**Gantry layer palletizer for a concrete block plant**

**Who and why**
- Block and paver plants still stack layers by hand or with a forklift clamp. They need a machine that grips a whole layer, carries it to the pallet and turns it to stagger the bond.
- We build to order for single plants, about 6 a year.

**The job**
- Layers of 1,200 x 800 to 1,200 x 1,000 mm, blocks 80 to 200 mm high, at most 500 kg.
- Squeeze on each of the four sides: up to 14.8 kN, adjustable down to 6 kN.
- Lay each layer at 0, 90 or 180 degrees.
- One layer every 45 s, two shifts a day.

**What it must fit**
- Block conveyor: enters lengthwise from the rear, surface 780 mm above the floor, frame 120 mm deep.
- Pallet line: crosses sideways, pallet top at 440 mm. Stack up to 700 mm high.
- Pick-up and pallet centres: 1,400 mm apart.
- Space: 3.2 m wide, 5.0 m long, 3.5 m high. Mass up to 6 t.
- Services: 400 V three-phase, 10.45 kW of installed motors; air at 6 bar; oil at 110 bar, 25 l/min.

**Safety and surroundings**
- Indoor hall, abrasive dust, 5 to 40 °C.
- EN 415-4. Neither the layer nor any raised part may fall when power is lost.
- Raised parts must be held mechanically during service.

**Cost**
- Aim: EUR 70,000 to make, without control cabinet. No tooling that six machines a year cannot pay for.

**Maker**
- A small machine builder with fabrication, machining, sheet-metal and painting shops. Suppliers cover castings, forgings, gears, heat treatment, grinding, plating, mouldings, hydraulics and drives.

**Design reasoning**

**What the machine has to carry**

1. **Load cases.** The layer weighs 4.9 kN. I estimate the lifting frame at 625 kg, the bridge at 425 kg and the head at 1,085 kg, all still to be weighed. With the layer, the lift carries 2,635 kg x 9.81 = 25.8 kN. With the head at the front stop, each front chain takes about 9.4 kN, or 14 kN at drive peak. Other cases are the travel drive's 4.4 kN push, the 14.8 kN squeeze, and a 1.5 kN step on a low tie.

**Lifting inside 3.5 m**

2. **The rails rise with the load.** The alternative is a fixed high track with a rigid mast. The raised head's top is at 1,932 mm. A rigid mast with 820 mm of stroke and 500 mm of guidance would reach 3,252 mm, leaving 248 mm for its drive. I hang the whole track frame in the portal instead, which keeps the top at 3,100 mm. The price is that frame and bridge, 1,050 kg, are lifted each time too.

3. **One motor, four chains.** Four separate hoists would need electronic matching, and a tilted frame jams in its guides. One 7.5 kW motor drives two gearboxes, two line shafts and four duplex chains.
   - At ratio 63 the lift runs at 208 mm/s and gives 7,500 / 0.208 x 0.72 = 26 kN. Ratio 56 would need 8.4 kW, which the power limit excludes.
   - Each gearbox carries 12.9 kN x 86.4 mm = 1,115 N m against 1,800 N m.
   - Two keys in each gearbox bring flank pressure to about 90 MPa. Each front sprocket has only one: 9.4 kN x 86.4 mm = 812 N m makes 130 MPa there, or 195 MPa at drive peak, still to be checked for fatigue.
   - Chain breaking load is 170 kN against 14 kN.

4. **Holding it up.** The worms do not lock themselves. The load puts 2,230 / 63 = 35 N m on the motor, and the spring brake holds 100 N m. For service, the frame stands on four 20 mm pins through the guides.

**A portal that conveyor and pallets can pass**

5. **Low ties only across the machine.** Their tops are at 635 mm, 25 mm under the conveyor frame. The sides stay open for pallets.

6. **Six posts.** Four would carry the weight. The third pair shares the travel drive's sway and gives cables and oil a place to land. Even if one end pair took the whole push, each post would see 2.2 kN x 2.25 m / 200 cm³ = 25 MPa.

7. **Posts and beams welded from flats.** Our saw carries no H stock. Separate flanges can also be drilled, tapped or slotted before welding. The extra seams are the cost. The side beams are weakest where they are cut down under the gearboxes. A 14 kN chain pull gives 11.6 kN x 0.18 m / 53 cm³ = 39 MPa there.

**Travel and turning between the rails**

8. **Bridge on four wheels.** The 125 mm wheels run inside 160 mm channels. If the upper channel carried its side alone, it would see 6.25 kN m / 100 cm³ = 62 MPa. A 2.2 kW motor drives a pinion on each side, so the bridge stays square. It gives 4 kN; reaching 0.45 m/s in 0.5 s takes 2,010 x 0.9 = 1.8 kN, plus rolling drag.

9. **Turning on a slewing ring.** A 0.75 kW motor gives 920 N m. Head and layer have about 570 kg m² of inertia, taken as a 1.7 x 1.2 m block. Reaching 28 degrees/s in 0.5 s takes 560 N m.

10. **Turning only with the jaws drawn in.** Wide open, a side jaw's corner sweeps 1,054 mm and would hit the rails at 975 mm. A switch bars the turn until the corner is inside 938 mm, leaving 37 mm.

**Gripping loose blocks**

11. **Oil, not air.** At 6 bar, 14.8 kN needs a 177 mm piston. That is two thirds of the height of a 270 mm head frame, where guide rods and hoses must pass too. A 50/28 cylinder pulling at 110 bar gives 1,348 mm² x 11 = 14.8 kN. Opening one pair at 100 mm/s takes 23.6 l/min, so the pairs move in turn.

12. **Grip.** The pads' low grip presses the rods on their bushes, whose middles are 169 mm apart. At 0.1 friction there, 14.8 / (1 + 0.1 x 2 x 395 / 169) = 10 kN reaches a pad. Assuming friction of 0.5 on the blocks, four pads hold 20 kN at full pressure and 7.4 kN at 40 bar, against 4.9 kN. At 40 bar that is 1.5 times the layer, which the lift's peak can use up, while a friction grip should hold twice. So the pressure that gives 6 kN at each pad is measured at commissioning, and the controller lifts no layer below it: four pads then hold 12 kN, 2.4 times the layer. With the same bush friction that takes 6 x 1.467 = 8.8 kN of pull, or about 66 bar. Check valves and accumulators keep the grip without power.

13. **Two rods guide each jaw.** An 80 mm layer meets the pads 395 mm below the cylinders. That makes 14.8 x 0.395 = 5.8 kN m, or 2.9 kN m a rod: 238 MPa in a 49.9 mm rod. S235 would yield, so the rods are hardened shaft steel. Their fatigue strength where they leave the shrink-fitted sockets isn't shown yet and must be calculated before release. A lever and two links centre each pair, and a floating joint keeps side load off the piston rod.

**Keeping services alive on moving parts**

14. One energy chain follows the lift and a second follows the travel. A rotary union with an 18-way slip ring feeds the head, so no hose twists. Oil has its own bulkhead, apart from the electrical box.

**Making six a year**

- Structure: S235 flats, tubes and channels, sawn; plates laser-cut; MAG-welded and painted. No patterns or dies.
- Jaw plates and rod sockets: S355, for the pad moment. Levers and links: S355 too.
- Accuracy only where it works: ring seats are faced after welding. Rod-housing holes are milled in loose plates, and mandrels align them during welding.
- Shims and slots set gearboxes, bearings and rollers, so the portal and lifting frame need no milling after welding.
- Shafts: C45, ground. Wheels and pinions: 42CrMo4. Bushes: bronze.
- Guards: 2 mm DC01, laser-cut, bent, painted.
- Bought: motors, gearboxes, ring, racks, chains, bearings, cylinders, valves, sensors.

**Assembly and service**

1. Build the head on trestles: valves, union, housings, cylinders, jaws, linkage, ring.
2. Fit wheels and drives to the bridge and bolt it to the ring.
3. Push both lifting sides over the wheels and join them at the rear.
4. Stand the posts with their ties and lower the frame onto the locking pins.
5. Add side beams, line shafts, cross members, gearboxes and, last, the lift motor.
6. Hang and tension the chains, level the corners, stow the pins.
7. Lay cables and hoses, set switches and stops, fit guards.

The valve block comes out downward. Wheels slide out of open slots in the bridge cheeks.

**Check against the brief**

- Layer sizes: met. Pads close from 1,546 x 1,226 to 1,046 x 726 mm.
- Block height: met. A 200 mm layer clears the linkage by 50 mm.
- 500 kg: to be tested. The estimated 25.8 kN leaves almost nothing under the lift's 26 kN rating. Its 39 kN peak covers acceleration. Add up the drawings' masses before release: whatever the lifted parts weigh above 26,000 / 9.81 - 500 = 2,150 kg must come off. Then weigh the first machine.
- Squeeze: missed at the pads. The cylinders pull 14.8 kN down to 5.4 kN, but with bush friction of 0.1 only about 10 kN arrives at full pressure. That still holds the layer; measure it on the first machine. Before release the model's four 50/28 cylinders must grow to 63/36: 14.8 x 1.467 = 21.7 kN of pull is needed, and 2,099 mm² x 11 gives 23.1 kN, enough up to a bush friction of 0.12, which one jaw must show first. Jaws, rods and head walls must then be recalculated, room found for the 36 mm piston rods at the jaws' 32 mm holes, and the added weight saved elsewhere in the head, since the lift has none to spare. The pressure is set by the force measured at the pads, with the larger cylinders if need be down to 28 bar: at 40 bar freely running bushes would pass on 2,099 mm² x 4 = 8.4 kN, where 6 kN is asked.
- Angles: met, -5 to 185 degrees.
- 45 s: about 38 s calculated for a narrow layer turned 180 degrees, or 40 s with the larger cylinders, which open a pair at only 67 mm/s on 25 l/min; to be tested.
- Stations: met. The jaws stop 20 mm above conveyor and pallet, within 1,750 mm of travel.
- 700 mm stack: met, with 140 mm under the raised jaws.
- Space: met, about 2.83 x 4.37 x 3.10 m.
- Mass: estimated at 4.6 to 5.1 t; to be weighed.
- Services: met, with 7.5 + 2.2 + 0.75 = 10.45 kW and 23.6 of the 25 l/min of oil; air isn't used.
- Power loss and service holding: provided for; to be tested.
- Dust, temperature and two-shift life: to be tested. The slewing ring and the chain idlers' bearings are sealed. The wheels' 6205 bearings are still open and the guide rods lack wipers: the drawings need both seals and wipers, and the life of bushes, chains and gearboxes has to be worked out.
- EN 415-4: to be assessed on the complete line.
- Cost: not costed; to be reckoned against the EUR 70,000 before release. One lift motor, stock sections, bought drives and the absence of patterns and dies serve it.

One more point stays open. With the frame down at the pallet, its rear tie hangs 110 mm above the conveyor surface. Taller layers must wait behind it, but nothing in the model holds them back yet. The conveyor needs an interlock with the lift, and the buyer must be asked whether the line allows it.

design.py (build123d, millimetres) builds the pieces and their assembly, and ends with product, the parts list, where each made piece names the folder of its shop programs. Its other words: bodies: what moves as one, the first standing still; joins: how the copies of a body hold; joints: a tree, each at 0 in the pose drawn; stops: copies that meet at the end of a range; loops: pins that close a linkage; couples: gears, screws, belts and cables; cables: drawn only; order: each copy with the way it comes from, and how far; show: about six seconds of the product at work; stands: false if it is held, hung or bolted down; mounted: what a wall, door or bench holds; carries: the load of its use; yearly: how many are made in a year; spec: the ratings, loads, sizes and flows of such a product; turn: leaves its place by turning; drives: what moves each axis; tools: tool points with their payload. Part 1 of 6:

FILE: design.py
"""Gantry layer palletizer: a portal on six posts, a chain-hung lifting frame, a travelling bridge and a turning four-sided clamp.

x runs across the gearbox end, y along the portal, z up. Plates are drawn in XY, half of their thickness to each side.
"""

import math
from collections import defaultdict
from functools import cache

from build123d import *


X, Y, Z = Vector(1, 0, 0), Vector(0, 1, 0), Vector(0, 0, 1)
STANDING = (Align.CENTER, Align.CENTER, Align.MIN)
HANGING = (Align.CENTER, Align.CENTER, Align.MAX)
SIDES = (-1, 1)

# ---------------------------------------------------------------- standard parts
PITCH = {6: 1, 8: 1.25, 10: 1.5, 12: 1.75, 14: 2, 16: 2, 18: 1, 20: 2.5}  # ISO metric; M18 x 1 is the sensors' thread
CLEAR = {6: 7, 8: 9, 10: 11, 12: 13.5, 14: 15.5, 16: 17.5, 20: 22}  # clearance holes
HEXAGON = {8: (13, 5.3), 10: (16, 6.4), 12: (18, 7.5), 14: (21, 8.8), 16: (24, 10), 20: (30, 12.5)}  # ISO 4017: across flats, head
NUT_H = {10: 8.4, 12: 10.8, 16: 14.8, 20: 18}  # ISO 4032
KEY = {30: (8, 7, 4), 38: (10, 8, 5), 60: (18, 11, 7)}  # DIN 6885 by shaft: width, height, depth in the shaft
SHAFT_PLAY = 0.05  # off every shaft that takes a keyed hub
SET_SCREW_L = {6: 8, 8: 12, 10: 12, 12: 60}  # ISO 4026; the M12 levels a corner of the lifting frame
BUFFER_D, BUFFER_H, BUFFER_STUD = 50, 40, 10
TRAVEL_BUFFER_D, LIFT_BUFFER_D, LIFT_BUFFER_STUD = 63, 80, 12  # cellular, as high as wide
WASHER_T, BIG_WASHER_D, BIG_WASHER_T = 2.5, 60, 4  # ISO 7089 M12, ISO 7093 M20
SHIM_T = 2  # under each pillow block and behind each lift gearbox: shims take up what welding has left
SENSOR_D, SENSOR_L, SENSOR_GAP = 18, 100, 5
FIXTURE_HOLE = 9  # for the screws that hold a plate on the mill
FLAT_R = 1.5  # the edges of hot-rolled flats
SHEET, SHEET_R = 2, 2  # guards and ducts: thickness, inside radius
EDGE_BREAK = 0.3  # brushed onto the cut edges of sheets that a hand or a cable meets

# ---------------------------------------------------------------- posts and low ties
POST_X = 1180
FRONT_Y, MIDDLE_Y, REAR_Y = -1350, 1350, 2700
CENTRE_Y = (FRONT_Y + REAR_Y) / 2
POST, POST_FLANGE, POST_WEB, POST_TOP = 200, 15, 10, 2330  # HE 200 B; the saw has no H stock, so it is welded from rolled flats
FOOT_X, FOOT_Y, FOOT_T, ANCHOR_X, ANCHOR_Y = 400, 320, 25, 320, 240
CAP_T, CAP_BOLT_X, CAP_BOLT_Y = 20, 72, 110
TIE_Z, TIE_H, TIE_W, TIE_FLANGE, TIE_WEB = 540, 190, 200, 10, 6  # HE 200 A, likewise
TIE_END_T, TIE_END_H, TIE_BOLT_Y, TIE_BOLT_Z = 15, 220, 110, 80
TIE_L = 2 * (POST_X - POST / 2 - TIE_END_T)
POST_SLOT_L, POST_SLOT_W, POST_SLOT_Y, POST_SLOT_Z = 70, 18, 140, (1465, 1610, 2075, 2220)
JACK_X, JACK_Y, JACK_H, JACK_Z, JACK_SCREW_X = 75, 150, 40, 1345, 48
SLOT_FIXTURE = [(JACK_Z, s * JACK_Y / 3) for s in SIDES]  # two holes hold the flange on the mill; the jack block covers them
SWITCH_Y, SWITCH_Z = 55, (850, 1130, 2245)  # in the right middle post: lower limit, jaws 85 above the ties, upper limit
BOX_W, BOX_H, BOX_DEPTH, BOX_Z, BOX_SCREWS = 180, 400, 110, 1000, 430  # connector box
STOP_BOX, STOP_Z, STOP_SCREWS = 72, 1400, 96  # stop button

# ---------------------------------------------------------------- side beams and cross members
BEAM_Z = POST_TOP + CAP_T
BEAM_H, BEAM_W, BEAM_FLANGE, BEAM_WEB = 240, 120, 10, 8  # IPE 240, welded from two rolled flats and a web
BEAM_TOP = BEAM_Z + BEAM_H
BEAM_FRONT, BEAM_REAR = FRONT_Y - POST / 2, REAR_Y + 150
COPE_Z = 2510  # the web's top under the gearbox
STIFFENER_T, STIFFENER_STEP = 10, 675
LUG_Y, LUG_R, LUG_TOP, LUG_T, LUG_EYE = 420, 85, 2965, 15, 60
LUG_GUSSET_T, LUG_GUSSET_X, LUG_GUSSET_TOP = 12, 130, 2835
BEAM_END_T = 8
PEDESTAL_H, PEDESTAL_W, PEDESTAL_L, PEDESTAL_WALL = 120, 80, 240, 8
WALL_Y, WALL_T, WALL_W, WALL_TOP = -1170, 20, 290, 2925  # a gearbox's back, and the plate that carries it
WALL_REAR = WALL_Y + SHIM_T + WALL_T
CASE_SHIM = 46  # one at each of a gearbox's bolts sets it square to its line shaft
SHELF_DEPTH, SHELF_T, SHELF_BOLT_X = 80, 15, (-90, 30)
ROOF_HALF, ROOF_FRONT, ROOF_T = 1250, -1388, 15
ROOF_REAR, ROOF_TOP = WALL_REAR + SHELF_DEPTH, WALL_TOP + ROOF_T
CROWN_Y, CROWN_T, CROWN_H, CROWN_END_H, CROWN_FLAT = -1300, 10, 160, 40, 830
RIDGE_H, RIDGE_W, RIDGE_WALL, RIDGE_HALF, RIDGE_CAP_T = 140, 80, 4, 1010, 4
REAR_BEAM_H, REAR_BEAM_W, REAR_BEAM_WALL, REAR_FOOT_L, REAR_FOOT_T, REAR_BOLT_Y = 160, 80, 5, 240, 20, 85

# ---------------------------------------------------------------- lift drive
LINE_D = 60
BLOCK_SIZES = {60: (70, 240, 184, 70, 25, 16), 30: (43, 165, 121, 48, 17, 14)}  # UCP 212, 206: height, length, bolts, width, foot, M
BLOCK_SLOTS, BLOCK_WASHER_T = {60: (25, 20), 30: (21, 17)}, {60: 3, 30: 2.5}  # their bolt slots, each bridged by a washer ISO 7089
LINE_Z = BEAM_TOP + PEDESTAL_H + SHIM_T + BLOCK_SIZES[LINE_D][0]
WORM_CENTRES, LIFT_RATIO = 80, 63  # the input lies so far under the output
WORM_Y, WORM_Z = -1255, LINE_Z - WORM_CENTRES
CASE_W, CASE_FRONT, CASE_TOP, CASE_BOTTOM, CASE_RELIEF = 296, -1380, 141, -264, 20
CASE_BOLTS = [(x, z) for x in (-115, 115) for z in (95, -227)]  # about the output axis
CASE_FLANGE_D, CASE_FLANGE_X = 280, 185
MOTOR_SHAFT, MOTOR_H, MOTOR_R, MOTOR_HALF, MOTOR_TIP = 38, 132, 125, 260, 340  # IEC 132
MOTOR_FEET_X, MOTOR_FEET_Z, MOTOR_FOOT_T, MOTOR_PLATE_W, MOTOR_PLATE_T = 178, 216, 18, 280, 15
MOTOR_FEET_AT = 89 + MOTOR_FEET_X / 2 - MOTOR_HALF  # the first holes lie 89 from the shaft's shoulder
TERMINAL_X, TERMINAL_Y, TERMINAL_W, TERMINAL_L = -120, 40, 110, 140  # the motor's terminal box, under an opening in the roof
WORM_TIP = CASE_W / 2 + 65
COUPLING = {38: (80, 110), 30: (66, 90)}  # by bore: diameter, length
COUPLING_GAP, COUPLING_SLIDE = 10, 60
CROSS_L = POST_X - WORM_TIP - MOTOR_TIP - 2 * COUPLING_GAP
CHAIN_PITCH, CHAIN_TEETH, CHAIN_LINKS, CHAIN_ROLLER, CHAIN_PLATE, CHAIN_W = 31.75, 17, 140, 19.05, 26, 80  # ISO 606 20B-2
CHAIN_ROWS, CHAIN_TOOTH = 36.45, 18
CHAIN_R = CHAIN_PITCH / 2 / math.sin(math.pi / CHAIN_TEETH)
CHAIN_SPAN = (CHAIN_LINKS - CHAIN_TEETH) / 2 * CHAIN_PITCH
IDLER_Z = LINE_Z - CHAIN_SPAN
CHAIN_Y, BEARING_Y, TAIL_BEARING_Y = 340, 460, 220  # from a corner post's centre toward the middle; a rear sprocket runs between two bearings
SPROCKET_HALF, SPROCKET_HUB = 28, 26
JOURNAL_START, JOURNAL_TAIL, TUBE_GRIP, TUBE_SHORT = WORM_Y - 90, CHAIN_Y - TAIL_BEARING_Y + 50, 90, 60
TUBE_D, TUBE_WALL, TUBE_PIN, TUBE_PIN_L = 76.1, 8, 16, 80
SLEEVE_D, SLEEVE_L, SLEEVE_SEAT, SLEEVE_HOLE, SPIGOT_D, SPIGOT_L = 80, 100, LINE_D + 0.05, 40, 59.4, 15
TUBE_SPAN = CENTRE_Y - FRONT_Y - BEARING_Y - 2 * TUBE_SHORT  # over the sleeves
FRONT_JOURNAL_L = FRONT_Y + BEARING_Y + TUBE_SHORT + TUBE_GRIP - JOURNAL_START
MIDDLE_JOURNAL_L = 2 * (TUBE_SHORT + TUBE_GRIP)
REAR_JOURNAL_L = JOURNAL_TAIL + BEARING_Y - CHAIN_Y + TUBE_SHORT + TUBE_GRIP
LINE_KEY_L, SMALL_KEY_L, TURN_KEY_L = 70, 36, 56
SPROCKET_KEY = SPROCKET_HUB / 2  # the key's middle, from the chain's
FRONT_KEYS = [y - JOURNAL_START for y in (WORM_Y - 42, WORM_Y + 42, FRONT_Y + CHAIN_Y + SPROCKET_KEY)]  # two in the gearbox: 90 MPa on their flanks
REAR_KEYS = (JOURNAL_TAIL + SPROCKET_KEY,)
END_KEY = 25  # a small key's middle, from its shaft's end

# ---------------------------------------------------------------- guides and guards
BATTEN_T, BATTEN_H, BATTEN_IN, BATTEN_SCREWS = 15, 100, 120, 50
SEAM_Z = 2115
BATTEN_Z, SEAT_BATTEN_Z = (1500, SEAM_Z, 2265), 460
GUIDE_X, GUIDE_W, GUIDE_H, GUIDE_WALL, GUIDE_BOTTOM, GUIDE_TOP = -73, 91, 40, 10, 470, 2305
GUIDE_Y = POST / 2 + BATTEN_T
AXLE_D, AXLE_SEAT, IDLER_W = 50, 25, 60
TAKE_UP, AXLE_SLOT, TAKE_UP_BLOCK, TAKE_UP_T = 24, 25.4, 40, 30  # a screw pushes each idler down its slot
TAKE_UP_Y, TAKE_UP_ARM_T, TAKE_UP_ARM_H = 275, 20, 100  # it bears on the axle next to the idler, from an arm on the post's web
STRAP_Z = IDLER_Z + BATTEN_H + TAKE_UP_ARM_H  # the batten that holds that arm down
GUARD_ARM_Z = (STRAP_Z, SEAM_Z, BATTEN_Z[2])
AXLE_L = CHAIN_Y - IDLER_W / 2 - GUIDE_Y
SEAT_W, SEAT_L, SEAT_T = 80, 160, 40  # under the lower buffer
LOCK_D, LOCK_L, LOCK_HOLE = 20, 100, 20.5  # four pins through the guides carry the raised frame for erection and service
LOCK_Y, LOCK_Z, LOCK_STOW_Y = 139, 1395, 250  # in work each pin hangs in its buffer seat
UPRIGHT_GUARD_X, UPRIGHT_GUARD_Y, UPRIGHT_GUARD_LAP, UPRIGHT_GUARD_RETURN = 125, 450, 8, 195
UPRIGHT_GUARD_BOTTOM, GUARD_TAB_Y, GUARD_TAB_TOP = 700, -20, 1300
GUARD_BEAM_GAP = 10  # round the side beam, in an upper guard's return
GUARD_ARM_X, GUARD_ARM_T, GUARD_ARM_H, GUARD_ARM_SCREWS = 35, 20, 40, 24  # three arms a post hold the upright guards' returns
SIDE_GUARD_X, SIDE_GUARD_Z, SIDE_GUARD_H, SIDE_GUARD_LIP = 140, 2600, 300, 60
SIDE_GUARD_FRONT, SIDE_GUARD_REAR = -1145, BEAM_REAR
SIDE_GUARD_Y = (SIDE_GUARD_FRONT + SIDE_GUARD_REAR) / 2
STAY_Y, STAY_T, STAY_SCREWS = (-1300, -600, 600, 1300), 15, (50, 250)
END_GUARD_HALF, END_GUARD_Z, END_GUARD_TOP, END_GUARD_DEPTH, END_GUARD_LIP = 1025, 2522, 2946, 315, 40
END_GUARD_SCREWS, END_GUARD_UNDER = (-990, -330, 330, 990), (MOTOR_FEET_AT - 100, MOTOR_FEET_AT + 100)
DUCT_X, DUCT_W, DUCT_H, DUCT_Z, DUCT_FRONT, DUCT_REAR = 170, 110, 85, 2450, -770, 2115
DUCT_ARM_Y, DUCT_ARM_T, DUCT_SCREW_X = (-730, 500, 1950), 15, 15
DUCT_BOX_Y, DUCT_BOX_L, DUCT_BOX_H, DUCT_HOLE, DUCT_BOX_SCREWS = 1560, 200, 110, 60, 150
DUCT_OPENING_L = 80  # in the duct's floor, over the entry box
DUCT_JOINT_Y, COUPLER_W, COUPLER_L, COUPLER_T, COUPLER_SCREWS = 600, 90, 120, 8, (60, 80)  # a plate inside joins the duct's two lengths

# ---------------------------------------------------------------- lifting frame
LIFT_DOWN, LIFT_UP = 880, 20
RAIL_X, RAIL_H, RAIL_W, RAIL_WALL, LOWER_WALL = 1040, 160, 65, 8, 6  # channels, backs outward; the upper one carries the wheels
UPPER_RAIL_Z, LOWER_RAIL_Z = 2155, 1770
UPRIGHT_Y, UPRIGHT_T, UPRIGHT_W, UPRIGHT_END_W, UPRIGHT_BOTTOM = 180, 12, 300, 200, 1435
UPRIGHT_TOP = BEAM_Z - BUFFER_H - LIFT_UP
SHOE_T, SHOE_W = 15, 98
SOLE_T, SOLE_W, SOLE_Y = 20, 60, (128, 210)  # reaches into the guide and lands on the locking pin or the buffer
RAIL_L = REAR_Y - FRONT_Y - 2 * (UPRIGHT_Y + SHOE_T)
ROLLER_D, ROLLER_PLATE_H, ROLLER_BOLTS = 70.1, 120, 84
ROLLER_SHIM, ROLLER_SLIDE, ROLLER_GAP = 3, 6, 0.5  # shims set each roller along the portal, slots across it
ROLLER_Z = (UPRIGHT_BOTTOM + 10 + ROLLER_PLATE_H / 2, UPRIGHT_TOP - ROLLER_PLATE_H / 2)
TOP_BUFFER = (-35, UPRIGHT_Y)  # from a corner post's centre
CLAMP_Z, CLAMP_W, CLAMP_H, CLAMP_BACK, CLAMP_BOLT_Y, CLAMP_BOLT_Z = 1962, 140, 120, 11, 108, 76
PACKER_T, CLAMP_TEETH, CLAMP_TOOTH = 28, 4, CHAIN_PITCH - CHAIN_ROLLER - 0.3
CLAMP_SLOT = POST_X - CHAIN_R + CHAIN_PLATE / 2 + 0.2 - (RAIL_X + UPRIGHT_T + PACKER_T)
LEVEL, LEVEL_W, LEVEL_L, LEVEL_H, LEVEL_Z = 32, 25, 50, 25, 2045  # slots and a screw level each corner over one whole pitch of its chain
STILE_FRONT, STILE_REAR, STILE_FOOT_REAR, STILE_BOTTOM, STILE_TOP, STILE_T, STILE_RIB = 650, 1230, 1150, 1130, 2245, 8, 28
STILE_X = RAIL_X + STILE_T  # its outer face
STILE_RIB_Y, STILE_SLOT_Y, STILE_SLOTS = 670, 935, ((2125, 55), (1945, 130), (1775, 90))  # height, length
LONG_STAY_L, LONG_STAY_Z, SHORT_STAY_L, SHORT_STAY_Z = 300, (1635, 2180), 220, (1810, 2010)  # ribs across the stile
STILE_LEDGE_L, STILE_LEDGE_W, STILE_LEDGE_T, STILE_LEDGE_Y, STILE_LEDGE_Z = 210, 45, 15, 930, 1345
FIN_Y, FIN_W, FIN_BOTTOM, FIN_TOP, FIN_TAPER = 1060, 105, 1750, 2105, 60  # two fins carry each stile's stop block
STOP_BLOCK_W, STOP_BLOCK_T, STOP_SCREW_X, STOP_SCREW_L = 70, 30, 1130, 200
STOP_SQUEEZE = 10  # the stop screws meet the side beams when the upper buffers have given so much
FIN_STEP = STOP_BLOCK_W - STILE_T - 10
BARRIER_Y, BARRIER_Z, BARRIER_X, BARRIER_SLIDE = 950, 1230, 1000, 40  # a light barrier from stile to stile finds the layer's top, just under the jaws
ANGLE_L, ANGLE_H, ANGLE_W, ANGLE_WALL, ANGLE_TOP, ANGLE_BOLTS = 240, 100, 50, 6, 1300, 160  # each of its halves sits in an angle, which slides in slots
SETTER_Y, SETTER_OUT, SETTER_L = 860, 27, 110  # a screw in the ledge sets that angle's height
RAIL_END_W, RAIL_END_H, RAIL_END_T, RAIL_END_Z, RAIL_END_EYE, RAIL_END_EYES = 135, 300, 10, 2140, 22, 185
SWITCH_PLATE_Y, SWITCH_PLATE_W, SWITCH_PLATE_H = -300, 200, 280
ZONE_SWITCH_Z, FRONT_SWITCH_Z, REAR_SWITCH_Y, SWITCH_TAB_W, SWITCH_TAB_H = 1990, 1945, 1770, 60, 160
LIFT_CAM_W = 40  # between the right-hand rails: keeps the lift's switches on from one rail to the other
HUB_X, HUB_L, HUB_W, HUB_H, HUB_SOCKETS = -780, 174, 40, 22, range(-55, 56, 22)  # for the travel switches and the light barrier, on the back tie
BACK_TIE_Y, BACK_TIE_H, BACK_TIE_W, BACK_TIE_WALL = 2460, 120, 60, 5  # 30 or more behind the turning head
BACK_END_T, BACK_END_W, BACK_END_H, BACK_END_Y, BACK_BOLT_Y, BACK_BOLT_Z = 15, 160, 136, 2420, (2362, 2405), 70
TRACK_X, TRACK_W, TRACK_T, TRACK_STOP_T = 1002, 40, 15, 10
TRAVEL_BUFFER_X = RAIL_X - RAIL_WALL - TRAVEL_BUFFER_D / 2 - 1.5
RACK_MODULE, RACK_SIZE, RACK_TEETH, RACK_X = 3, 30, 212, 1005
RACK_SCREW_STEP, RACK_SCREW_Z, RACK_SEAT = 250, 9, 21  # cross holes under the teeth
RACK_BAR_L, RACK_BAR_T, RACK_BAR_H = 2000, 15, 20

# ---------------------------------------------------------------- bridge
HEAD_Y = 430  # where the head's axis stands; the bridge's sizes run from there
TRAVEL_FRONT, TRAVEL_REAR = 750, 1000
OVERTRAVEL, ZONE_REAR = 60, 250  # the limit switches trip so far before the buffers; up to that y the head clears the low ties
PICK, STACK = 870, -530  # travel: over the conveyor on the middle tie, and over the pallet in the front bay
PICK_LIFT, STACK_LIFT = -480, -820  # the lift at that conveyor, and at the pallet's first layer
WHEEL_D, WHEEL_W, WHEEL_Y, WHEEL_OUT = 125, 40, 680, 17
BEARING_BORE, BEARING_D, BEARING_W, BEARING_IN = 25, 52, 15, 7  # two 6205, so far inside the wheel
CIRCLIP_D, CIRCLIP_T, CIRCLIP_GROOVE = 55, 2, 2.15  # DIN 472 for 52
WHEEL_SPACER = WHEEL_OUT + BEARING_IN
WHEEL_Z = UPPER_RAIL_Z - RAIL_H / 2 + RAIL_WALL + TRACK_T + WHEEL_D / 2
TRACK_FRONT = HEAD_Y - TRAVEL_FRONT - WHEEL_Y - WHEEL_D / 2 - TRAVEL_BUFFER_D
TRACK_REAR = HEAD_Y + TRAVEL_REAR + WHEEL_Y + WHEEL_D / 2 + TRAVEL_BUFFER_D
GIRDER, GIRDER_WALL, GIRDER_Y, GIRDER_Z = 120, 6, 520, 2110
GIRDER_TOP = GIRDER_Z + GIRDER / 2
CHEEK_X, CHEEK_T, CHEEK_HALF, CHEEK_BOTTOM = 950, 15, 790, 2010
FOLLOWER_D, FOLLOWER_Y, FOLLOWER_Z, EAR_T = 32, 400, 2145, 15  # KR 32 as side guide rollers
FOLLOWER_SLOT, FOLLOWER_SLIDE, FOLLOWER_GAP = 12.4, 3, 0.3  # each is set to its rail in a slot
FOLLOWER_X = RAIL_X - RAIL_WALL - FOLLOWER_D / 2 - FOLLOWER_GAP
SPANNER_L, SPANNER_H, SPANNER_Z = 90, 40, (2108, 2175)  # windows in the cheek, to the nut and to the socket of each
KEEPER_Y, KEEPER_Z = 580, UPPER_RAIL_Z + RAIL_H / 2 - RAIL_WALL - FOLLOWER_D / 2 - FOLLOWER_GAP  # four more, under the top flanges, keep the pinions in mesh
PINION_TEETH, PINION_W, PINION_HUB_D, PINION_HUB_L, DRIVE_D, BACKLASH = 30, 30, 56, 22, 30, 0.2
PINION_R = RACK_MODULE * PINION_TEETH / 2
DRIVE_Y, DRIVE_Z = -400, UPPER_RAIL_Z + RAIL_H / 2 + RACK_SIZE - RACK_MODULE + PINION_R
RACK_Y = HEAD_Y + DRIVE_Y + 13 * math.pi * RACK_MODULE  # the rack's middle gap lies whole teeth from the pinion
DRIVE_BLOCK_X, LEDGE_T, LEDGE_W, LEDGE_L = 915, 15, 85, 190
CHEEK_TOP = DRIVE_Z - BLOCK_SIZES[DRIVE_D][0] - SHIM_T - LEDGE_T
TRAVEL_RATIO, TRAVEL_CENTRES, TRAVEL_NECK, TRAVEL_TIP = 15, 75, 230, 115  # the neck runs from the output axis to the motor's flange
TRAVEL_FLANGE_D, TRAVEL_MOTOR_R, TRAVEL_MOTOR_L, COWL_L, COWL_CHAMFER = 250, 105, 325, 170, 45  # IEC 100 B5, with an eight-sided cowl
MOTOR_BOX_FROM, MOTOR_BOX_L, MOTOR_BOX_H, MOTOR_BOX_OUT = 125, 185, 160, 150  # its terminal box, from the flange and from the axis
MOTOR_GLANDS, MOTOR_GLAND_OUT, MOTOR_GLAND_L = (160, 220), 128, 15  # power and encoder, under the box
DRIVE_L = RACK_X + PINION_W / 2 - TRAVEL_TIP - COUPLING_GAP
PAD_T, PAD_W, PAD_FRONT, PAD_REAR, PAD_BOLT_X, PAD_BOLT_Y = 15, 200, -115, 80, 144, 100  # under the travel gearbox
PAD_TOP = GIRDER_TOP + PAD_T
TRAY_W, TRAY_H, TRAY_LEFT, TRAY_RIGHT, TRAY_SLOT_STEP, TRAY_SCREWS = 80, 56, -50, 870, 32, (105, 500, 820)
SADDLE_H, SADDLE_STEP, SADDLE_AXIS = 18, 24, 8  # the first two screws also clamp the tray's two cables
TRAY_Y = -GIRDER_Y - TRAY_W / 2
STATIONS = {"Squeeze valves": 695, "Shut-off valves": 185}  # two manifolds behind the tray, by x; the oil passes them in this order
STATION_L, STATION_W, STATION_H, STATION_SCREWS = 160, 60, 90, ((-16, 12), (16, -12))
STATION_Y = TRAY_Y + (TRAY_W + STATION_W) / 2 + 2
SPOOL_STEP, SPOOL_W, SPOOL_H, COIL_D, COIL_L = 110, 46, 48, 56, 75  # two ISO 4401 size 03 valves on each, their coils over the tray
LINK_PORT_Y, LINK_PORT_Z, LINK_PORT_L = 15, 75, 30  # G3/8 unions in both ends; the outer ones are capped
STATION_PORTS, STATION_PORT_Z, STATION_PORT_L = {"pressure hose": -45, "return hose": 0, "valves": 45}, 35, 15  # in the back
DECK_T, DECK_HALF_X, DECK_HALF_Y, DECK_RIB_X, DECK_RIB_T, DECK_RIB_H = 15, 300, 540, 262, 12, 100
DECK_WINDOW_L, DECK_WINDOW_W, DECK_WINDOW_Y = 400, 110, 370
DECK_TOP = GIRDER_Z - GIRDER / 2

# ---------------------------------------------------------------- turning drive
RING_MODULE, RING_TEETH, TURN_TEETH, TURN_PINION_W = 5, 120, 24, 45
RING_BORE, RING_RACE, RING_H, RING_STEP, RING_SEAT_T = 390, 490, 55, 10, 24
INNER_BOLT_R, OUTER_BOLT_R, RING_BOLTS, RING_SCREW_SEAT = 215, 267, 24, 32
RING_TOP = DECK_TOP - DECK_T - RING_SEAT_T
RING_KEY_HOLE = 30  # two in the deck: the head is turned to bring each outer screw under one
RING_Z = RING_TOP - RING_H
TURN_X = -RING_MODULE * (RING_TEETH + TURN_TEETH) / 2
TURN_RATIO, TURN_CENTRES, TURN_MOTOR_R, TURN_MOTOR_L, TURN_H, TURN_BOLTS = 60, 75, 80, 280, 90, 90
HOME_WAY, HOME_Z = (-Y).rotate(Axis.Z, 28), 1990  # the home switch hangs under the deck's front edge and looks at the axis
FLAG_R, FLAG_W, FLAG_H, FLAG_T, HOME_TAB_R, HOME_TAB_W, HOME_TAB_T = 510, 40, 80, 10, 564, 50, 8
HOME_R = FLAG_R + FLAG_T / 2 + SENSOR_GAP
TURN_RANGE, SMALL_RATING = [-5, 185], 200  # N m at a small gearbox's output
UNION_D, UNION_STALK, UNION_FLANGE, UNION_FLANGE_T, UNION_BOLTS, UNION_RIB = 70, 50, 76, 12, 58, 16
UNION_BOTTOM, UNION_PORT_Z, UNION_TOP = 2000, 2180, 2200

# ---------------------------------------------------------------- head
HEAD_TOP = RING_Z - RING_SEAT_T
LID_T, HEAD_BOTTOM, OUTER_T, INNER_T, FLOOR_T, FLOOR_W, FLOOR_ARM = 12, 1650, 12, 10, 15, 240, 200
HEAD_H = HEAD_TOP - LID_T - HEAD_BOTTOM
HEAD_HALF_X, HEAD_HALF_Y, INNER_BACK = 570, 470, 190  # outer walls; the inner ones stand so far behind
PAYLOAD = 500  # kg, one layer of blocks
JAW_STROKE, JAW_T, JAW_BOTTOM, JAW_GAP = 250, 20, 1280, 40
SIDE_JAW_X, END_JAW_Y = HEAD_HALF_X + JAW_GAP + JAW_STROKE, HEAD_HALF_Y + JAW_GAP  # side jaws open, end jaws shut
SIDE_RODS, END_RODS = (170, 1845), (440, 1765)  # half spacing, height
SIDE_JAW_HALF, SIDE_JAW_SHOULDER, END_JAW_HALF, END_JAW_TOP = 580, 1860, 570, 1830
END_SLOTS = ((1772, 620, 64), (1535, 745, 38))  # height, length and width of an end jaw's two slots
SIDE_PAD_HALF, END_PAD_HALF = 470, 510  # the end pads pass between the shut side pads
PAD_BEAM_H, PAD_BEAM_WALL, SIDE_PAD_OFF, END_PAD_OFF = 120, 4, 60, 120  # the pads close from 1546 x 1226 to 1046 x 726
LAYER_X, LAYER_Y = 1200, 1000
JAW_BAR_L, JAW_BAR_H = 900, 50  # a bar under a side jaw's sockets spreads the pad's moment
WINDOW_W, WINDOW_BOTTOM, WINDOW_TOP, WINDOW_STEP = 130, 1445, 1625, 280
JAW_RIB_H, JAW_RIB_T, JAW_RIB_L = 50, 20, 900
JAW_LEDGE_Z, JAW_TUBE, JAW_TUBE_WALL = 1655, 50, 3  # a side jaw has a rib on edge over its windows, and a square tube at its foot
JAW_BOX_H, JAW_BOX_W, JAW_BOX_WALL, JAW_BOX_Z = 120, 50, 5, 1620  # an end jaw's box, and the two upright arms that take its sockets
JAW_BOX_L, JAW_ARM_BOTTOM, JAW_ARM_TOP = 2 * END_RODS[0] - JAW_BOX_H, 1500, 1825
JAW_ARM_EYE = END_RODS[1] - (JAW_ARM_BOTTOM + JAW_ARM_TOP) / 2
ARM_CAP_T, ARM_CAP_BACK, ARM_CAP_DRAIN = 10, 3, 12  # under each arm, its edge set back for the weld
PAD_H, PAD_BACK_T, RUBBER_T, PAD_SCREW_Z, PAD_SCREW_STEP = 130, 12, 15, 1380, 260
SIDE_GRIP = SIDE_JAW_X - SIDE_PAD_OFF - PAD_BACK_T - RUBBER_T - LAYER_X / 2  # the strokes at which the pads meet a layer
END_GRIP = LAYER_Y / 2 - (END_JAW_Y - END_PAD_OFF - PAD_BACK_T - RUBBER_T)
ROD_D, ROD_L, ROD_PLAY = 50, 560, 0.1
HOUSING_D, HOUSING_L, HOUSING_BORE, HOUSING_FLANGE_D, HOUSING_FLANGE_T, HOUSING_BOLT_R = 80, 219, 60, 124, 12, 51
HOUSING_PLAY = 0.2  # in the milled holes of wall and web; a ground mandrel through each row holds them in line while the head is welded
BUSH_L, BUSH_FLANGE_D, BUSH_FLANGE_T, BUSH_PRESS = 50, 68, 3, 0.09
BUSH_BORE, NIPPLE_AT = ROD_D + 0.07, -60  # pressing in closes the bore to 50
SOCKET_D, SOCKET_L, SOCKET_OUT, SOCKET_FLOOR = 80, 100, 60, 12  # through the jaw, and so far out of its back
SOCKET_HOLE = SOCKET_D + 0.4
SOCKET_BORE = ROD_D - ROD_PLAY - 0.06  # the welding jig's two plugs hold a jaw's sockets round and parallel; the rod is shrunk in
RAM_Z, RAM_BORE, RAM_ROD, RAM_D, RAM_L, RAM_FLANGE, RAM_BOLTS, PISTON_L = 1705, 50, 28, 65, 335, 100, 72, 40
FLOAT_D, FLOAT_L, FLOAT_FLANGE_T, FLOAT_BOLTS, FLOAT_HOLE = 44, 45, 10, 72, 32  # a floating joint keeps side load off each piston rod
RANGE_SENSOR, RANGE_OUT = (130, 1715), 6  # in an outer wall: measures the opening of that pair of jaws
LEVER_R, LINK_T, LINK_W, LINK_OFFSET, LINK_LUG = 170, 15, 54, 145, 45  # centring linkage
PIN_D, PIN_L, PIN_HEAD, PIN_THREAD = 20, 20, 14, 22  # ISO 7379
EYE_D, EYE_PRESS, EYE_BORE, EYE_FLANGE_D, EYE_FLANGE_T = 26, 0.07, PIN_D + 0.25, 34, 4.5  # the play lets a loaded jaw tilt
SIDE_LINK_L = HEAD_HALF_X + JAW_GAP + JAW_STROKE / 2 - LINK_LUG
END_LINK_L = HEAD_HALF_Y + JAW_GAP + JAW_STROKE / 2 - LINK_LUG
LEVER_T, LEVER_HUB, LEVER_STEP, LEVER_SPACER_L = 20, 90, 60, 35
PIVOT_L, COLLAR_D, COLLAR_T = 96, 110, 10  # the levers' post, from the floor's underside
VALVE_X, VALVE_Y, VALVE_H, VALVE_BOLT_X, VALVE_BOLT_Y = 190, 150, 105, 84, 120  # it passes a gap of the head's floor
VALVE_PORTS = {"Side": ((72, 8), (72, -22)), "End": ((-74, 56), (-44, 58))}  # G1/4, on top; the opposite jaw's lie across the axis
VALVE_SOCKETS, VALVE_SOCKET_Y = (15, -5, -25), -60  # M12, likewise
VALVE_TOP = HEAD_BOTTOM + VALVE_H
JAW_SWITCH_X = 225  # sees a side jaw's rod over the last 100 of its way in
PHOTOCELL, PHOTOCELL_Z = (75, 235), HEAD_BOTTOM - FLOOR_T - SENSOR_GAP
TEST_X, TEST_Z, TEST_L = 30, 1778, 32  # two gauge couplings in each end wall, reached through the end jaw's top slot

# ---------------------------------------------------------------- cable ways
CARRIER_W, CARRIER_H, CARRIER_INSIDE, CARRIER_WAY, CARRIER_R = 141, 35, 125, 25, 125  # two energy chains: one hangs for the lift, one rolls for the travel
CARRIER_END_L, CARRIER_TAB_L, CARRIER_TAB_T, CARRIER_SCREWS = 70, 25, 3, 70  # their end brackets
LINES = {"pressure hose": 17, "return hose": 17, "valves": 12, "turn encoder": 8, "home switch": 6, "turn power": 12, "travel power": 12, "travel encoder": 8, "earth strap": 6, "travel switches": 8}  # diameters, side by side
LINE_GAP, CABLE_R, HOSE_R, JAW_HOSE_R = 2, 80, 100, 85  # on their axes, where they lie still; the hoses are EN 857: 2SC DN10, and 1SC DN6 at the cylinders
JAW_HOSE_RISE = (40, 55)  # a cylinder's two hoses run straight so far from their adapters
HANG_Y, HANG_FIXED_Z, HANG_MOVING_Z = 1172, 1570, 2000  # the lift's chain: its middle, and its brackets' shoulders on post and stile
HANG_BEND_Z, ROLL_BEND_Y = 1460, 1950
CARRIER_PLATE_T, BULKHEAD_Y, BULKHEAD_Z, BULKHEAD_STEP, BULKHEAD_SCREWS = 15, 1115, 1795, 40, 96  # the oil has its own bulkhead, apart from the connector box
CARRIER_FACE = POST_X + POST / 2 + CARRIER_PLATE_T
ROLL_X, ROLL_FIXED_Y, ROLL_MOVING_Y = 850, 1325, 530  # the travel's chain: its middle, and its brackets' shoulders on the trough and on the bridge
TROUGH_W, TROUGH_H, TROUGH_Z, TROUGH_FRONT, TROUGH_REAR, TROUGH_ARM_T = 152, 60, 2300, 1290, 2470, 15
TROUGH_ARM_Y = (ROLL_FIXED_Y - CARRIER_TAB_L / 2, TROUGH_REAR - 20)
TOW_X, TOW_POST, TOW_WALL, TOW_T = 730, 60, 4, 10
TOW_Z = TROUGH_Z + SHEET + 2 * CARRIER_R + CARRIER_H
TWIN_H, TWIN_STEP = 16, 26  # the lift's two cables, which cross under the middle tie's top flange
TIE_CLAMPS, POST_CLAMPS = (-750, 0, 750), (950, 1400, 1850)
BEAM_CLAMPS = [FRONT_Y + CHAIN_Y + s * 50 for s in SIDES]  # on the left beam's web: keep the lift encoder's cable from the chain
CLIP_X, CLIP_H, CLIP_Z = 30, 8, ((950,), (), (1400, 1750, 2050))  # the cables of the lift's switches
STUD_L, STUD_X, STUD_Y, STUD_Z = 22, 1120, FIN_Y + (FIN_STEP + STILE_T) / 2, 2060  # the earth strap's end, on the right stile's rear fin


# ================================================================ features that many pieces share
def facing(point, way):
    """A place at point whose z runs along way."""
    return Plane(point, z_dir=way).location


def core(d):
    return d - PITCH[d]


def tapped(d, depth):
    """A blind tapped hole at each current place, drilled three pitches deeper."""
    Hole(d / 2, depth)
    Hole(core(d) / 2, depth + 3 * PITCH[d])


def block(x, y, z, mode=Mode.ADD):
    """A box between two values on each axis."""
    with Locations((sum(x) / 2, sum(y) / 2, sum(z) / 2)):
        Box(abs(x[1] - x[0]), abs(y[1] - y[0]), abs(z[1] - z[0]), mode=mode)


def barrel(d, point, way, start, end, mode=Mode.ADD):
    """A cylinder along way through point, from start to end."""
    with Locations(facing(Vector(point) + way * (start + end) / 2, way)):
        Cylinder(d / 2, abs(end - start), mode=mode)


def outline(*points):
    Polygon(*(points if sum(a[0] * b[1] - a[1] * b[0] for a, b in zip(points, points[1:] + points[:1])) > 0 else points[::-1]), align=None)


def mirrored(*half):
    """An outline that is alike on both sides of x = 0, from its right half."""
    outline(*half, *[(-x, y) for x, y in half[::-1]])


def plate(length, width, thickness, radius=0):
    with BuildPart() as flat:
        with BuildSketch():
            RectangleRounded(length, width, radius) if radius else Rectangle(length, width)
        extrude(amount=thickness / 2, both=True)
    return flat.part


def rolled_flat(start, end, width, thickness):
    """A hot-rolled flat along X."""
    with BuildPart() as flat:
        with BuildSketch(Plane.YZ.offset(start)):
            RectangleRounded(width, thickness, FLAT_R)
        extrude(amount=end - start)
    return flat.part


def box_tube(w, h, wall, length):
    """A hollow section along X, w along Y and h along Z, with the corners of EN 10219."""
    with BuildPart() as tube:
        with BuildSketch(Plane.YZ):
            RectangleRounded(w, h, 2 * wall)
            RectangleRounded(w - 2 * wall, h - 2 * wall, wall, mode=Mode.SUBTRACT)
        extrude(amount=length / 2, both=True)
    return tube.part


def channel(w, h, wall, length):
    """A channel along X, its back on z = 0."""
    with BuildPart() as bar:
        with BuildSketch(Plane.YZ):
            mirrored((w / 2, 0), (w / 2, h), (w / 2 - wall, h), (w / 2 - wall, wall))
        extrude(amount=length / 2, both=True)
    return bar.part


def turned(profile):
    """A round piece about Z from its (radius, z) corners."""
    with BuildPart() as piece:
        with BuildSketch(Plane.XZ):
            outline(*profile)
        revolve(axis=Axis.Z)
    return piece.part


def folded(corners):
    """The section of a sheet with square bends; corners follow its outer face, turning left."""
    corners = [Vector(c) for c in corners]
    inward = [Z.cross((b - a).normalized()) * SHEET for a, b in zip(corners, corners[1:])]
    inner = [c + before + after for c, before, after in zip(corners, [Vector(), *inward], [*inward, Vector()])]
    with BuildSketch() as section:
        outline(*[(p.X, p.Y) for p in corners + inner[::-1]])
        for bends, radius in ((corners[1:-1], SHEET_R + SHEET), (inner[1:-1], SHEET_R)):
            fillet([v for v in section.vertices() if any((Vector(v) - b).length < 0.01 for b in bends)], radius)
    return section.sketch


def deburred(blank, thickness=SHEET):
    """The sheet with both edges of its outline broken."""
    flats = [f for f in blank.faces().filter_by(GeomType.PLANE) if all(abs(e.length - thickness) > 0.01 for e in f.edges())]
    bends = [f for f in blank.faces().filter_by(GeomType.CYLINDER) if round(f.radius, 2) in (SHEET_R, SHEET_R + SHEET)]
    edges = [e for f in flats + bends for e in f.outer_wire().edges()]
    return chamfer([e for e in edges if edges.count(e) == 1], EDGE_BREAK)


def involute(module, teeth):
    """The outline of a spur gear of 20 degrees, with a tooth on +x."""
    pitch, pressure = module * teeth / 2, math.radians(20)
    base, root, tip = pitch * math.cos(pressure), pitch - 1.25 * module, pitch + module
    roll = lambda r: math.tan(a := math.acos(min(base / r, 1))) - a
    half = lambda r: (math.pi * module / 2 - BACKLASH) / (2 * pitch) + roll(pitch) - roll(r)
    start, foot = (base, 0.38 * module) if base > root else (root, 0)  # a pinion's teeth are rounded into the root
    radii = [start + (tip - start) * (k / 4) ** 1.5 for k in range(5)]
    edges = []
    for k in range(teeth):
        at = lambda r, side, wider=0, k=k: Vector(r, 0).rotate(Axis.Z, math.degrees(2 * math.pi * k / teeth + side * (half(r) + wider / r)))
        edges += [Edge.make_spline([at(r, side) for r in radii]) for side in SIDES]
        edges += [Edge.make_three_point_arc(at(root, side, foot), at(root + 0.4 * foot, side, 0.28 * foot), at(start, side)) for side in SIDES if foot]
        edges.append(Edge.make_three_point_arc(at(tip, -1), at(tip, 0), at(tip, 1)))
        edges.append(Edge.make_three_point_arc(at(root, 1, foot), at(root, 0, 0, k + 0.5), at(root, -1, foot, k + 1)))
    return Face(Wire(edges))


def keyway_top(d):
    width, height, depth = KEY[d]
    return d / 2 + height - depth + 0.3


def keyed_bore(d, start, end):
    """A bore along Z with its DIN 6885 keyway on +x."""
    barrel(d, (0, 0, 0), Z, start, end, Mode.SUBTRACT)
    block((0, keyway_top(d)), (-KEY[d][0] / 2, KEY[d][0] / 2), (start, end), Mode.SUBTRACT)


def key_on(d, point, along, out, length=SMALL_KEY_L):
    """The key that a bought shaft comes with."""
    with Locations(Plane(Vector(point) + out * (d / 2 - KEY[d][2]), x_dir=along, z_dir=out).location):
        Box(length, KEY[d][0], KEY[d][1], align=STANDING)


def keyed_shaft(d, length, keys=(), key_length=0, pins=()):
    """A ground shaft from z = 0, with keyseats on +x and cross holes along x."""
    r = (d - SHAFT_PLAY) / 2
    with BuildPart() as shaft:
        Cylinder(r, length, align=STANDING)
        chamfer(shaft.edges().filter_by(GeomType.CIRCLE), 1)
        for z in keys:
            with BuildSketch(Plane.YZ.offset(d / 2 - KEY[d][2])):
                with Locations((0, z)):
                    SlotOverall(key_length, KEY[d][0], rotation=90)
            extrude(amount=d / 2, mode=Mode.SUBTRACT)
        for z in pins:
            barrel(TUBE_PIN, (0, 0, z), X, -d, d, Mode.SUBTRACT)
    return shaft.part


# ================================================================ posts and low ties
def post_flange():
    """Drawn with x up the post."""
    return rolled_flat(FOOT_T, POST_TOP, POST, POST_FLANGE)


@cache
def make_outer_flange():
    return post_flange()


@cache
def make_slotted_flange():
    """The slots take an attachment, which the jack screws level."""
    with BuildPart() as flange:
        add(post_flange())
        with BuildSketch():
            with Locations(*[(z, s * POST_SLOT_Y / 2) for s in SIDES for z in POST_SLOT_Z]):
                SlotOverall(POST_SLOT_L, POST_SLOT_W)
        extrude(amount=POST_FLANGE, both=True, mode=Mode.SUBTRACT)
        with Locations(*SLOT_FIXTURE):
            Hole(FIXTURE_HOLE / 2)
    return flange.part


@cache
def make_box_flange():
    with BuildPart() as flange:
        add(post_flange())
        with Locations(*[(z + s * step / 2, SWITCH_Y) for z, step in ((BOX_Z, BOX_SCREWS), (STOP_Z, STOP_SCREWS)) for s in SIDES]):
            Hole(6 / 2)
    return flange.part


@cache
def make_inner_flange():
    with BuildPart() as flange:
        add(post_flange())
        with Locations((TIE_Z, 0)), GridLocations(TIE_BOLT_Z, TIE_BOLT_Y, 2, 2):
            Hole(12 / 2)
    return flange.part


@cache
def make_switch_flange():
    with BuildPart() as flange:
        add(make_inner_flange())
        with Locations(*[(z, SWITCH_Y) for z in SWITCH_Z]):
            Hole(SENSOR_D / 2)
    return flange.part


@cache
def make_post_web():
    return plate(POST_TOP - FOOT_T, POST - 2 * POST_FLANGE, POST_WEB)


@cache
def make_foot():
    with BuildPart() as foot:
        add(plate(FOOT_X, FOOT_Y, FOOT_T, 20))
        with GridLocations(ANCHOR_X, ANCHOR_Y, 2, 2):
            Hole(26 / 2)  # M20 anchors
    return foot.part


@cache
def make_cap():
    with BuildPart() as cap:
        add(plate(POST + 10, POST + 10, CAP_T, 5))
        with GridLocations(CAP_BOLT_X, CAP_BOLT_Y, 2, 2):
            Hole(CLEAR[16] / 2)
    return cap.part


@cache
def make_jack_block():
    with BuildPart() as jack:
        Box(JACK_Y, JACK_X, JACK_H)
        with Locations((0, JACK_SCREW_X - JACK_X / 2)):
            Hole(20 / 2)
    return jack.part


@cache
def make_tie_flange():
    return rolled_flat(-TIE_L / 2, TIE_L / 2, TIE_W - 10, TIE_FLANGE)


@cache
def make_tie_web():
    return plate(TIE_L, TIE_H - 2 * TIE_FLANGE, TIE_WEB)


@cache
def make_tie_end():
    with BuildPart() as end:
        add(plate(TIE_W - 2, TIE_END_H, TIE_END_T))
        with GridLocations(TIE_BOLT_Y, TIE_BOLT_Z, 2, 2):
            Hole(CLEAR[12] / 2)
    return end.part


@cache
def make_batten():
    """Across a corner post's flange tips: carries the guide, and the guard on its outer edge."""
    edge = UPRIGHT_GUARD_X - SHEET
    with BuildPart() as batten:
        block((-BATTEN_IN, edge), (-BATTEN_H / 2, BATTEN_H / 2), (-BATTEN_T / 2, BATTEN_T / 2))
        with Locations(*[facing((edge, s * BATTEN_SCREWS / 2, 0), X) for s in SIDES]):
            tapped(6, 14)
    return batten.part


@cache
def make_idler_batten():
    with BuildPart() as batten:
        add(make_batten())
        with BuildSketch():
            with Locations((0, -TAKE_UP / 3)):
                SlotCenterToCenter(TAKE_UP, AXLE_SLOT, rotation=90)
        extrude(amount=BATTEN_T, both=True, mode=Mode.SUBTRACT)
    return batten.part


@cache
def make_plain_batten():
    """Carries a buffer seat, or holds a tension arm down."""
    with BuildPart() as batten:
        block((-BATTEN_IN, POST / 2 - 5), (-BATTEN_H / 2, BATTEN_H / 2), (-BATTEN_T / 2, BATTEN_T / 2))
    return batten.part


@cache
def make_guard_arm():
    """From a batten, between the chain's falls, to the upright guard's return."""
    tip = UPRIGHT_GUARD_Y - SHEET
    with BuildPart() as arm:
        add(rolled_flat(GUIDE_Y, tip, GUARD_ARM_H, GUARD_ARM_T))
        with Locations(*[facing((tip, s * GUARD_ARM_SCREWS / 2, 0), X) for s in SIDES]):
            tapped(6, 14)
    return arm.part


@cache
def make_tension_arm():
    """From the post's web, between two battens, to the tension block."""
    root, tip = POST_WEB / 2, TAKE_UP_Y - TAKE_UP_BLOCK / 2
    with BuildPart() as arm:
        with BuildSketch():
            outline((root, 0), (tip, 0), (tip, TAKE_UP_T + 15), (GUIDE_Y + 30, TAKE_UP_ARM_H), (root, TAKE_UP_ARM_H))
        extrude(amount=TAKE_UP_ARM_T / 2, both=True)
    return arm.part


@cache
def make_tension_block():
    with BuildPart() as lug:
        Box(TAKE_UP_BLOCK, TAKE_UP_BLOCK, TAKE_UP_T)
        Hole(12 / 2)
    return lug.part


@cache
def make_guide():
    with BuildPart() as guide:
        add(channel(GUIDE_W, GUIDE_H, GUIDE_WALL, GUIDE_TOP - GUIDE_BOTTOM))
        with Locations(facing((LOCK_Z - (GUIDE_BOTTOM + GUIDE_TOP) / 2, 0, LOCK_Y - GUIDE_Y), Y)):
            Hole(LOCK_HOLE / 2)
    return guide.part


@cache
def make_buffer_seat():
    with BuildPart() as seat:
        block((-SEAT_W / 2, SEAT_W / 2), (0, SEAT_L), (-SEAT_T / 2, SEAT_T / 2))
        with Locations((0, UPRIGHT_Y - GUIDE_Y)):
            Hole(LIFT_BUFFER_STUD / 2)
        with Locations((0, LOCK_STOW_Y - GUIDE_Y)):
            Hole(LOCK_HOLE / 2)
    return seat.part

def carrier_screws(middle, at):
    """The two screws in an energy chain's end bracket: across the chain, and along it."""
    return [(middle + s * CARRIER_SCREWS / 2, at) for s in SIDES]


@cache
def make_carrier_plate():
    """On the right middle post: carries the fixed end of the lift's energy chain, and the oil's bulkhead above it."""
    front, rear, low, step = BULKHEAD_Y - 65, MIDDLE_Y - 10, HANG_FIXED_Z - CARRIER_END_L - 10, BULKHEAD_Y + 65
    with BuildPart() as holder:
        with BuildSketch():
            outline((front, low), (rear, low), (rear, low + 140), (step, BULKHEAD_Z + 35), (front, BULKHEAD_Z + 35))
        extrude(amount=CARRIER_PLATE_T / 2, both=True)
        with Locations(*carrier_screws(HANG_Y, HANG_FIXED_Z + CARRIER_TAB_L / 2), *[(BULKHEAD_Y + s * BULKHEAD_SCREWS / 2, BULKHEAD_Z) for s in SIDES]):
            Hole(6 / 2)
    return holder.part


STUB_NECK, STUB_TIP = -13, -42  # the M20 end of an axle, behind the face of a 15 mm plate
STUB = [(8.5, STUB_TIP), (10, STUB_TIP + 1.5), (10, STUB_NECK - 6), (8.2, STUB_NECK - 4.2), (8.2, STUB_NECK), (BEARING_BORE / 2 - 1, STUB_NECK), (BEARING_BORE / 2 - 0.01, STUB_NECK + 1)]
AXLE_END = AXLE_L + IDLER_W - 1
AXLE_ROOT = [*STUB, (BEARING_BORE / 2 - 0.01, 0), (AXLE_D / 2, 0)]
AXLE_TIP = [(AXLE_SEAT / 2 - 1, AXLE_END), (AXLE_SEAT / 2 - 0.01, AXLE_END - 1), (AXLE_SEAT / 2 - 0.01, AXLE_L), (AXLE_D / 2 - 1, AXLE_L), (AXLE_D / 2, AXLE_L - 1)]


@cache
def make_idler_axle():
    with BuildPart() as axle:
        add(turned([(0, STUB_TIP), *AXLE_ROOT, *AXLE_TIP[::-1], (0, AXLE_END)]))
        with Locations((0, 0, AXLE_END)):
            tapped(10, 26)
    return axle.part


# ================================================================ side beams, drawn with x along the portal
@cache
def make_bottom_flange():
    with BuildPart() as flange:
        add(rolled_flat(BEAM_FRONT, BEAM_REAR, BEAM_W, BEAM_FLANGE))
        with Locations((FRONT_Y, 0), (MIDDLE_Y, 0), (REAR_Y, 0)), GridLocations(CAP_BOLT_Y, CAP_BOLT_X, 2, 2):
            Hole(CLEAR[16] / 2)
        with Locations((FRONT_Y + TOP_BUFFER[1], TOP_BUFFER[0]), (REAR_Y - TOP_BUFFER[1], TOP_BUFFER[0])):
            Hole(BUFFER_STUD / 2)
    return flange.part


@cache
def make_top_flange():
    with BuildPart() as flange:
        add(rolled_flat(WALL_REAR, BEAM_REAR, BEAM_W, BEAM_FLANGE))
        with Locations(*[(REAR_Y + s * REAR_BOLT_Y, s * CAP_BOLT_X / 2) for s in SIDES]):
            Hole(CLEAR[16] / 2)
    return flange.part


@cache
def make_beam_web():
    low, high, step = BEAM_Z + BEAM_FLANGE, BEAM_TOP - BEAM_FLANGE, WALL_REAR
    with BuildPart() as web:
        with BuildSketch():
            outline((BEAM_FRONT, low), (BEAM_REAR, low), (BEAM_REAR, high), (step, high), (step, COPE_Z), (BEAM_FRONT, COPE_Z))
        extrude(amount=BEAM_WEB / 2, both=True)
    return web.part


@cache
def make_beam_end():
    return plate(BEAM_W, COPE_Z - BEAM_Z - 2, BEAM_END_T)


@cache
def make_stiffener():
    w, h, snipe = (BEAM_W - BEAM_WEB) / 2 - 2, BEAM_H / 2 - BEAM_FLANGE, 12
    with BuildPart() as stiffener:
        with BuildSketch():
            outline((snipe, -h), (w, -h), (w, h), (snipe, h), (0, h - snipe), (0, snipe - h))
        extrude(amount=STIFFENER_T / 2, both=True)
    return stiffener.part


@cache
def make_gearbox_wall():
    low = BEAM_Z + BEAM_FLANGE
    with BuildPart() as wall:
        with BuildSketch():
            mirrored((BEAM_W / 2, low), (BEAM_W / 2, COPE_Z - 25), (WALL_W / 2, COPE_Z + 10), (WALL_W / 2, WALL_TOP))
        extrude(amount=WALL_T / 2, both=True)
        block((-BEAM_WEB / 2 - 0.5, BEAM_WEB / 2 + 0.5), (low, COPE_Z + 0.5), (-WALL_T, WALL_T), Mode.SUBTRACT)
        with Locations((0, LINE_Z)):
            Hole(80 / 2)
            with Locations(*CASE_BOLTS):
                Hole(12 / 2)
    return wall.part


@cache
def make_gearbox_shim():
    with BuildPart() as shim:
        add(plate(CASE_SHIM, CASE_SHIM, SHIM_T, 4))
        Hole(CLEAR[12] / 2)
    return shim.part


@cache
def make_shelf():
    with BuildPart() as shelf:
        add(plate(WALL_W - 20, SHELF_DEPTH, SHELF_T))
        with Locations(*[(x, 0) for x in SHELF_BOLT_X]):
            Hole(12 / 2)
    return shelf.part


@cache
def make_pedestal():
    with BuildPart() as pedestal:
        add(box_tube(PEDESTAL_W, PEDESTAL_H, PEDESTAL_WALL, PEDESTAL_L))
        with Locations((0, 0, PEDESTAL_H / 2)), GridLocations(BLOCK_SIZES[LINE_D][2], 0, 2, 1):
            Hole(CLEAR[16] / 2, 2 * PEDESTAL_WALL)
    return pedestal.part


@cache
def make_lifting_lug():
    eye = LUG_TOP - BEAM_TOP - LUG_R
    with BuildPart() as lug:
        with BuildSketch():
            Rectangle(2 * LUG_R, eye, align=(Align.CENTER, Align.MIN))
            with Locations((0, eye)):
                Circle(LUG_R)
                Circle(LUG_EYE / 2, mode=Mode.SUBTRACT)
        extrude(amount=LUG_T / 2, both=True)
    return lug.part


@cache
def make_lug_gusset():
    """A stiffener that runs on round the top flange and up the lug, against the slings' inward pull."""
    web, edge, low, high, snipe = BEAM_WEB / 2, BEAM_W / 2, BEAM_Z + BEAM_FLANGE, BEAM_TOP - BEAM_FLANGE, 12
    with BuildPart() as gusset:
        with BuildSketch():
            outline((web, low + snipe), (web + snipe, low), (edge, low), (LUG_GUSSET_X - 30, DUCT_Z + DUCT_H), (LUG_GUSSET_X, SIDE_GUARD_Z), (LUG_GUSSET_X, SIDE_GUARD_Z + 80),
                    (edge + 15, LUG_GUSSET_TOP), (edge, LUG_GUSSET_TOP), (edge, high), (web + snipe, high), (web, high - snipe))
        extrude(amount=LUG_GUSSET_T / 2, both=True)
    return gusset.part


@cache
def make_guard_stay():
    edge, top = SIDE_GUARD_X - SHEET, SIDE_GUARD_Z + STAY_SCREWS[1] + 25
    with BuildPart() as stay:
        with BuildSketch():
            outline((0, BEAM_TOP), (50, BEAM_TOP), (edge, BEAM_TOP + 30), (edge, top), (edge - 45, top), (edge - 60, BEAM_TOP + 100), (0, BEAM_TOP + 40))
        extrude(amount=STAY_T / 2, both=True)
        with Locations(*[facing((edge, SIDE_GUARD_Z + z, 0), X) for z in STAY_SCREWS]):
            tapped(6, 14)
    return stay.part


@cache
def make_duct_arm():
    tip = DUCT_X + DUCT_W / 2 - 5
    with BuildPart() as arm:
        with BuildSketch():
            outline((BEAM_WEB / 2, -65), (BEAM_W / 2, -65), (tip, -35), (tip, 0), (BEAM_WEB / 2, 0))
        extrude(amount=DUCT_ARM_T / 2, both=True)
        with Locations(facing((DUCT_X + DUCT_SCREW_X, 0, 0), Y)):
            tapped(6, 14)
    return arm.part


# ================================================================ cross members
@cache
def make_roof():
    with BuildPart() as roof:
        block((-ROOF_HALF, ROOF_HALF), (ROOF_FRONT, ROOF_REAR), (-ROOF_T / 2, ROOF_T / 2))
        with Locations(*[(s * (POST_X + x), ROOF_REAR - SHELF_DEPTH / 2) for s in SIDES for x in SHELF_BOLT_X]):
            Hole(CLEAR[12] / 2)
        with BuildSketch():
            with Locations((TERMINAL_X, WORM_Y + TERMINAL_Y)):
                RectangleRounded(TERMINAL_L + 60, TERMINAL_W + 20, 12)  # the terminal box's lid comes out through it
        extrude(amount=ROOF_T, both=True, mode=Mode.SUBTRACT)
        with Locations(*[facing((x, ROOF_FRONT, 0), -Y) for x in END_GUARD_SCREWS]):
            tapped(6, 14)
    return roof.part


@cache
def make_crown():
    with BuildPart() as crown:
        with BuildSketch():
            mirrored((ROOF_HALF, 0), (ROOF_HALF, CROWN_END_H), (CROWN_FLAT, CROWN_H))
        extrude(amount=CROWN_T / 2, both=True)
    return crown.part


@cache
def make_ridge():
    """A hollow section whose ends slope at 45 degrees."""
    with BuildPart() as ridge:
        add(box_tube(RIDGE_W, RIDGE_H, RIDGE_WALL, 2 * RIDGE_HALF))
        with BuildSketch(Plane.XZ):
            mirrored((RIDGE_HALF, -RIDGE_H / 2), (RIDGE_HALF - RIDGE_H, RIDGE_H / 2))
        extrude(amount=RIDGE_W, both=True, mode=Mode.INTERSECT)
    return ridge.part


@cache
def make_ridge_cap():
    with BuildPart() as cap:
        add(plate(194, RIDGE_W - 4, RIDGE_CAP_T, 5))
        with Locations((80, 0)):
            Hole(5 / 2)  # vent
    return cap.part


@cache
def make_motor_plate():
    low = END_GUARD_Z + SHEET
    with BuildPart() as hanger:
        block((MOTOR_FEET_AT - MOTOR_PLATE_W / 2, MOTOR_FEET_AT + MOTOR_PLATE_W / 2), (low, WALL_TOP), (-MOTOR_PLATE_T / 2, MOTOR_PLATE_T / 2))
        with Locations((MOTOR_FEET_AT, WORM_Z)), GridLocations(MOTOR_FEET_X, MOTOR_FEET_Z, 2, 2):
            Hole(CLEAR[10] / 2)
        with Locations(*[facing((x, low, 0), -Y) for x in END_GUARD_UNDER]):
            tapped(6, 14)
    return hanger.part


@cache
def make_rear_beam():
    return box_tube(REAR_BEAM_W, REAR_BEAM_H, REAR_BEAM_WALL, 2 * POST_X + BEAM_W)
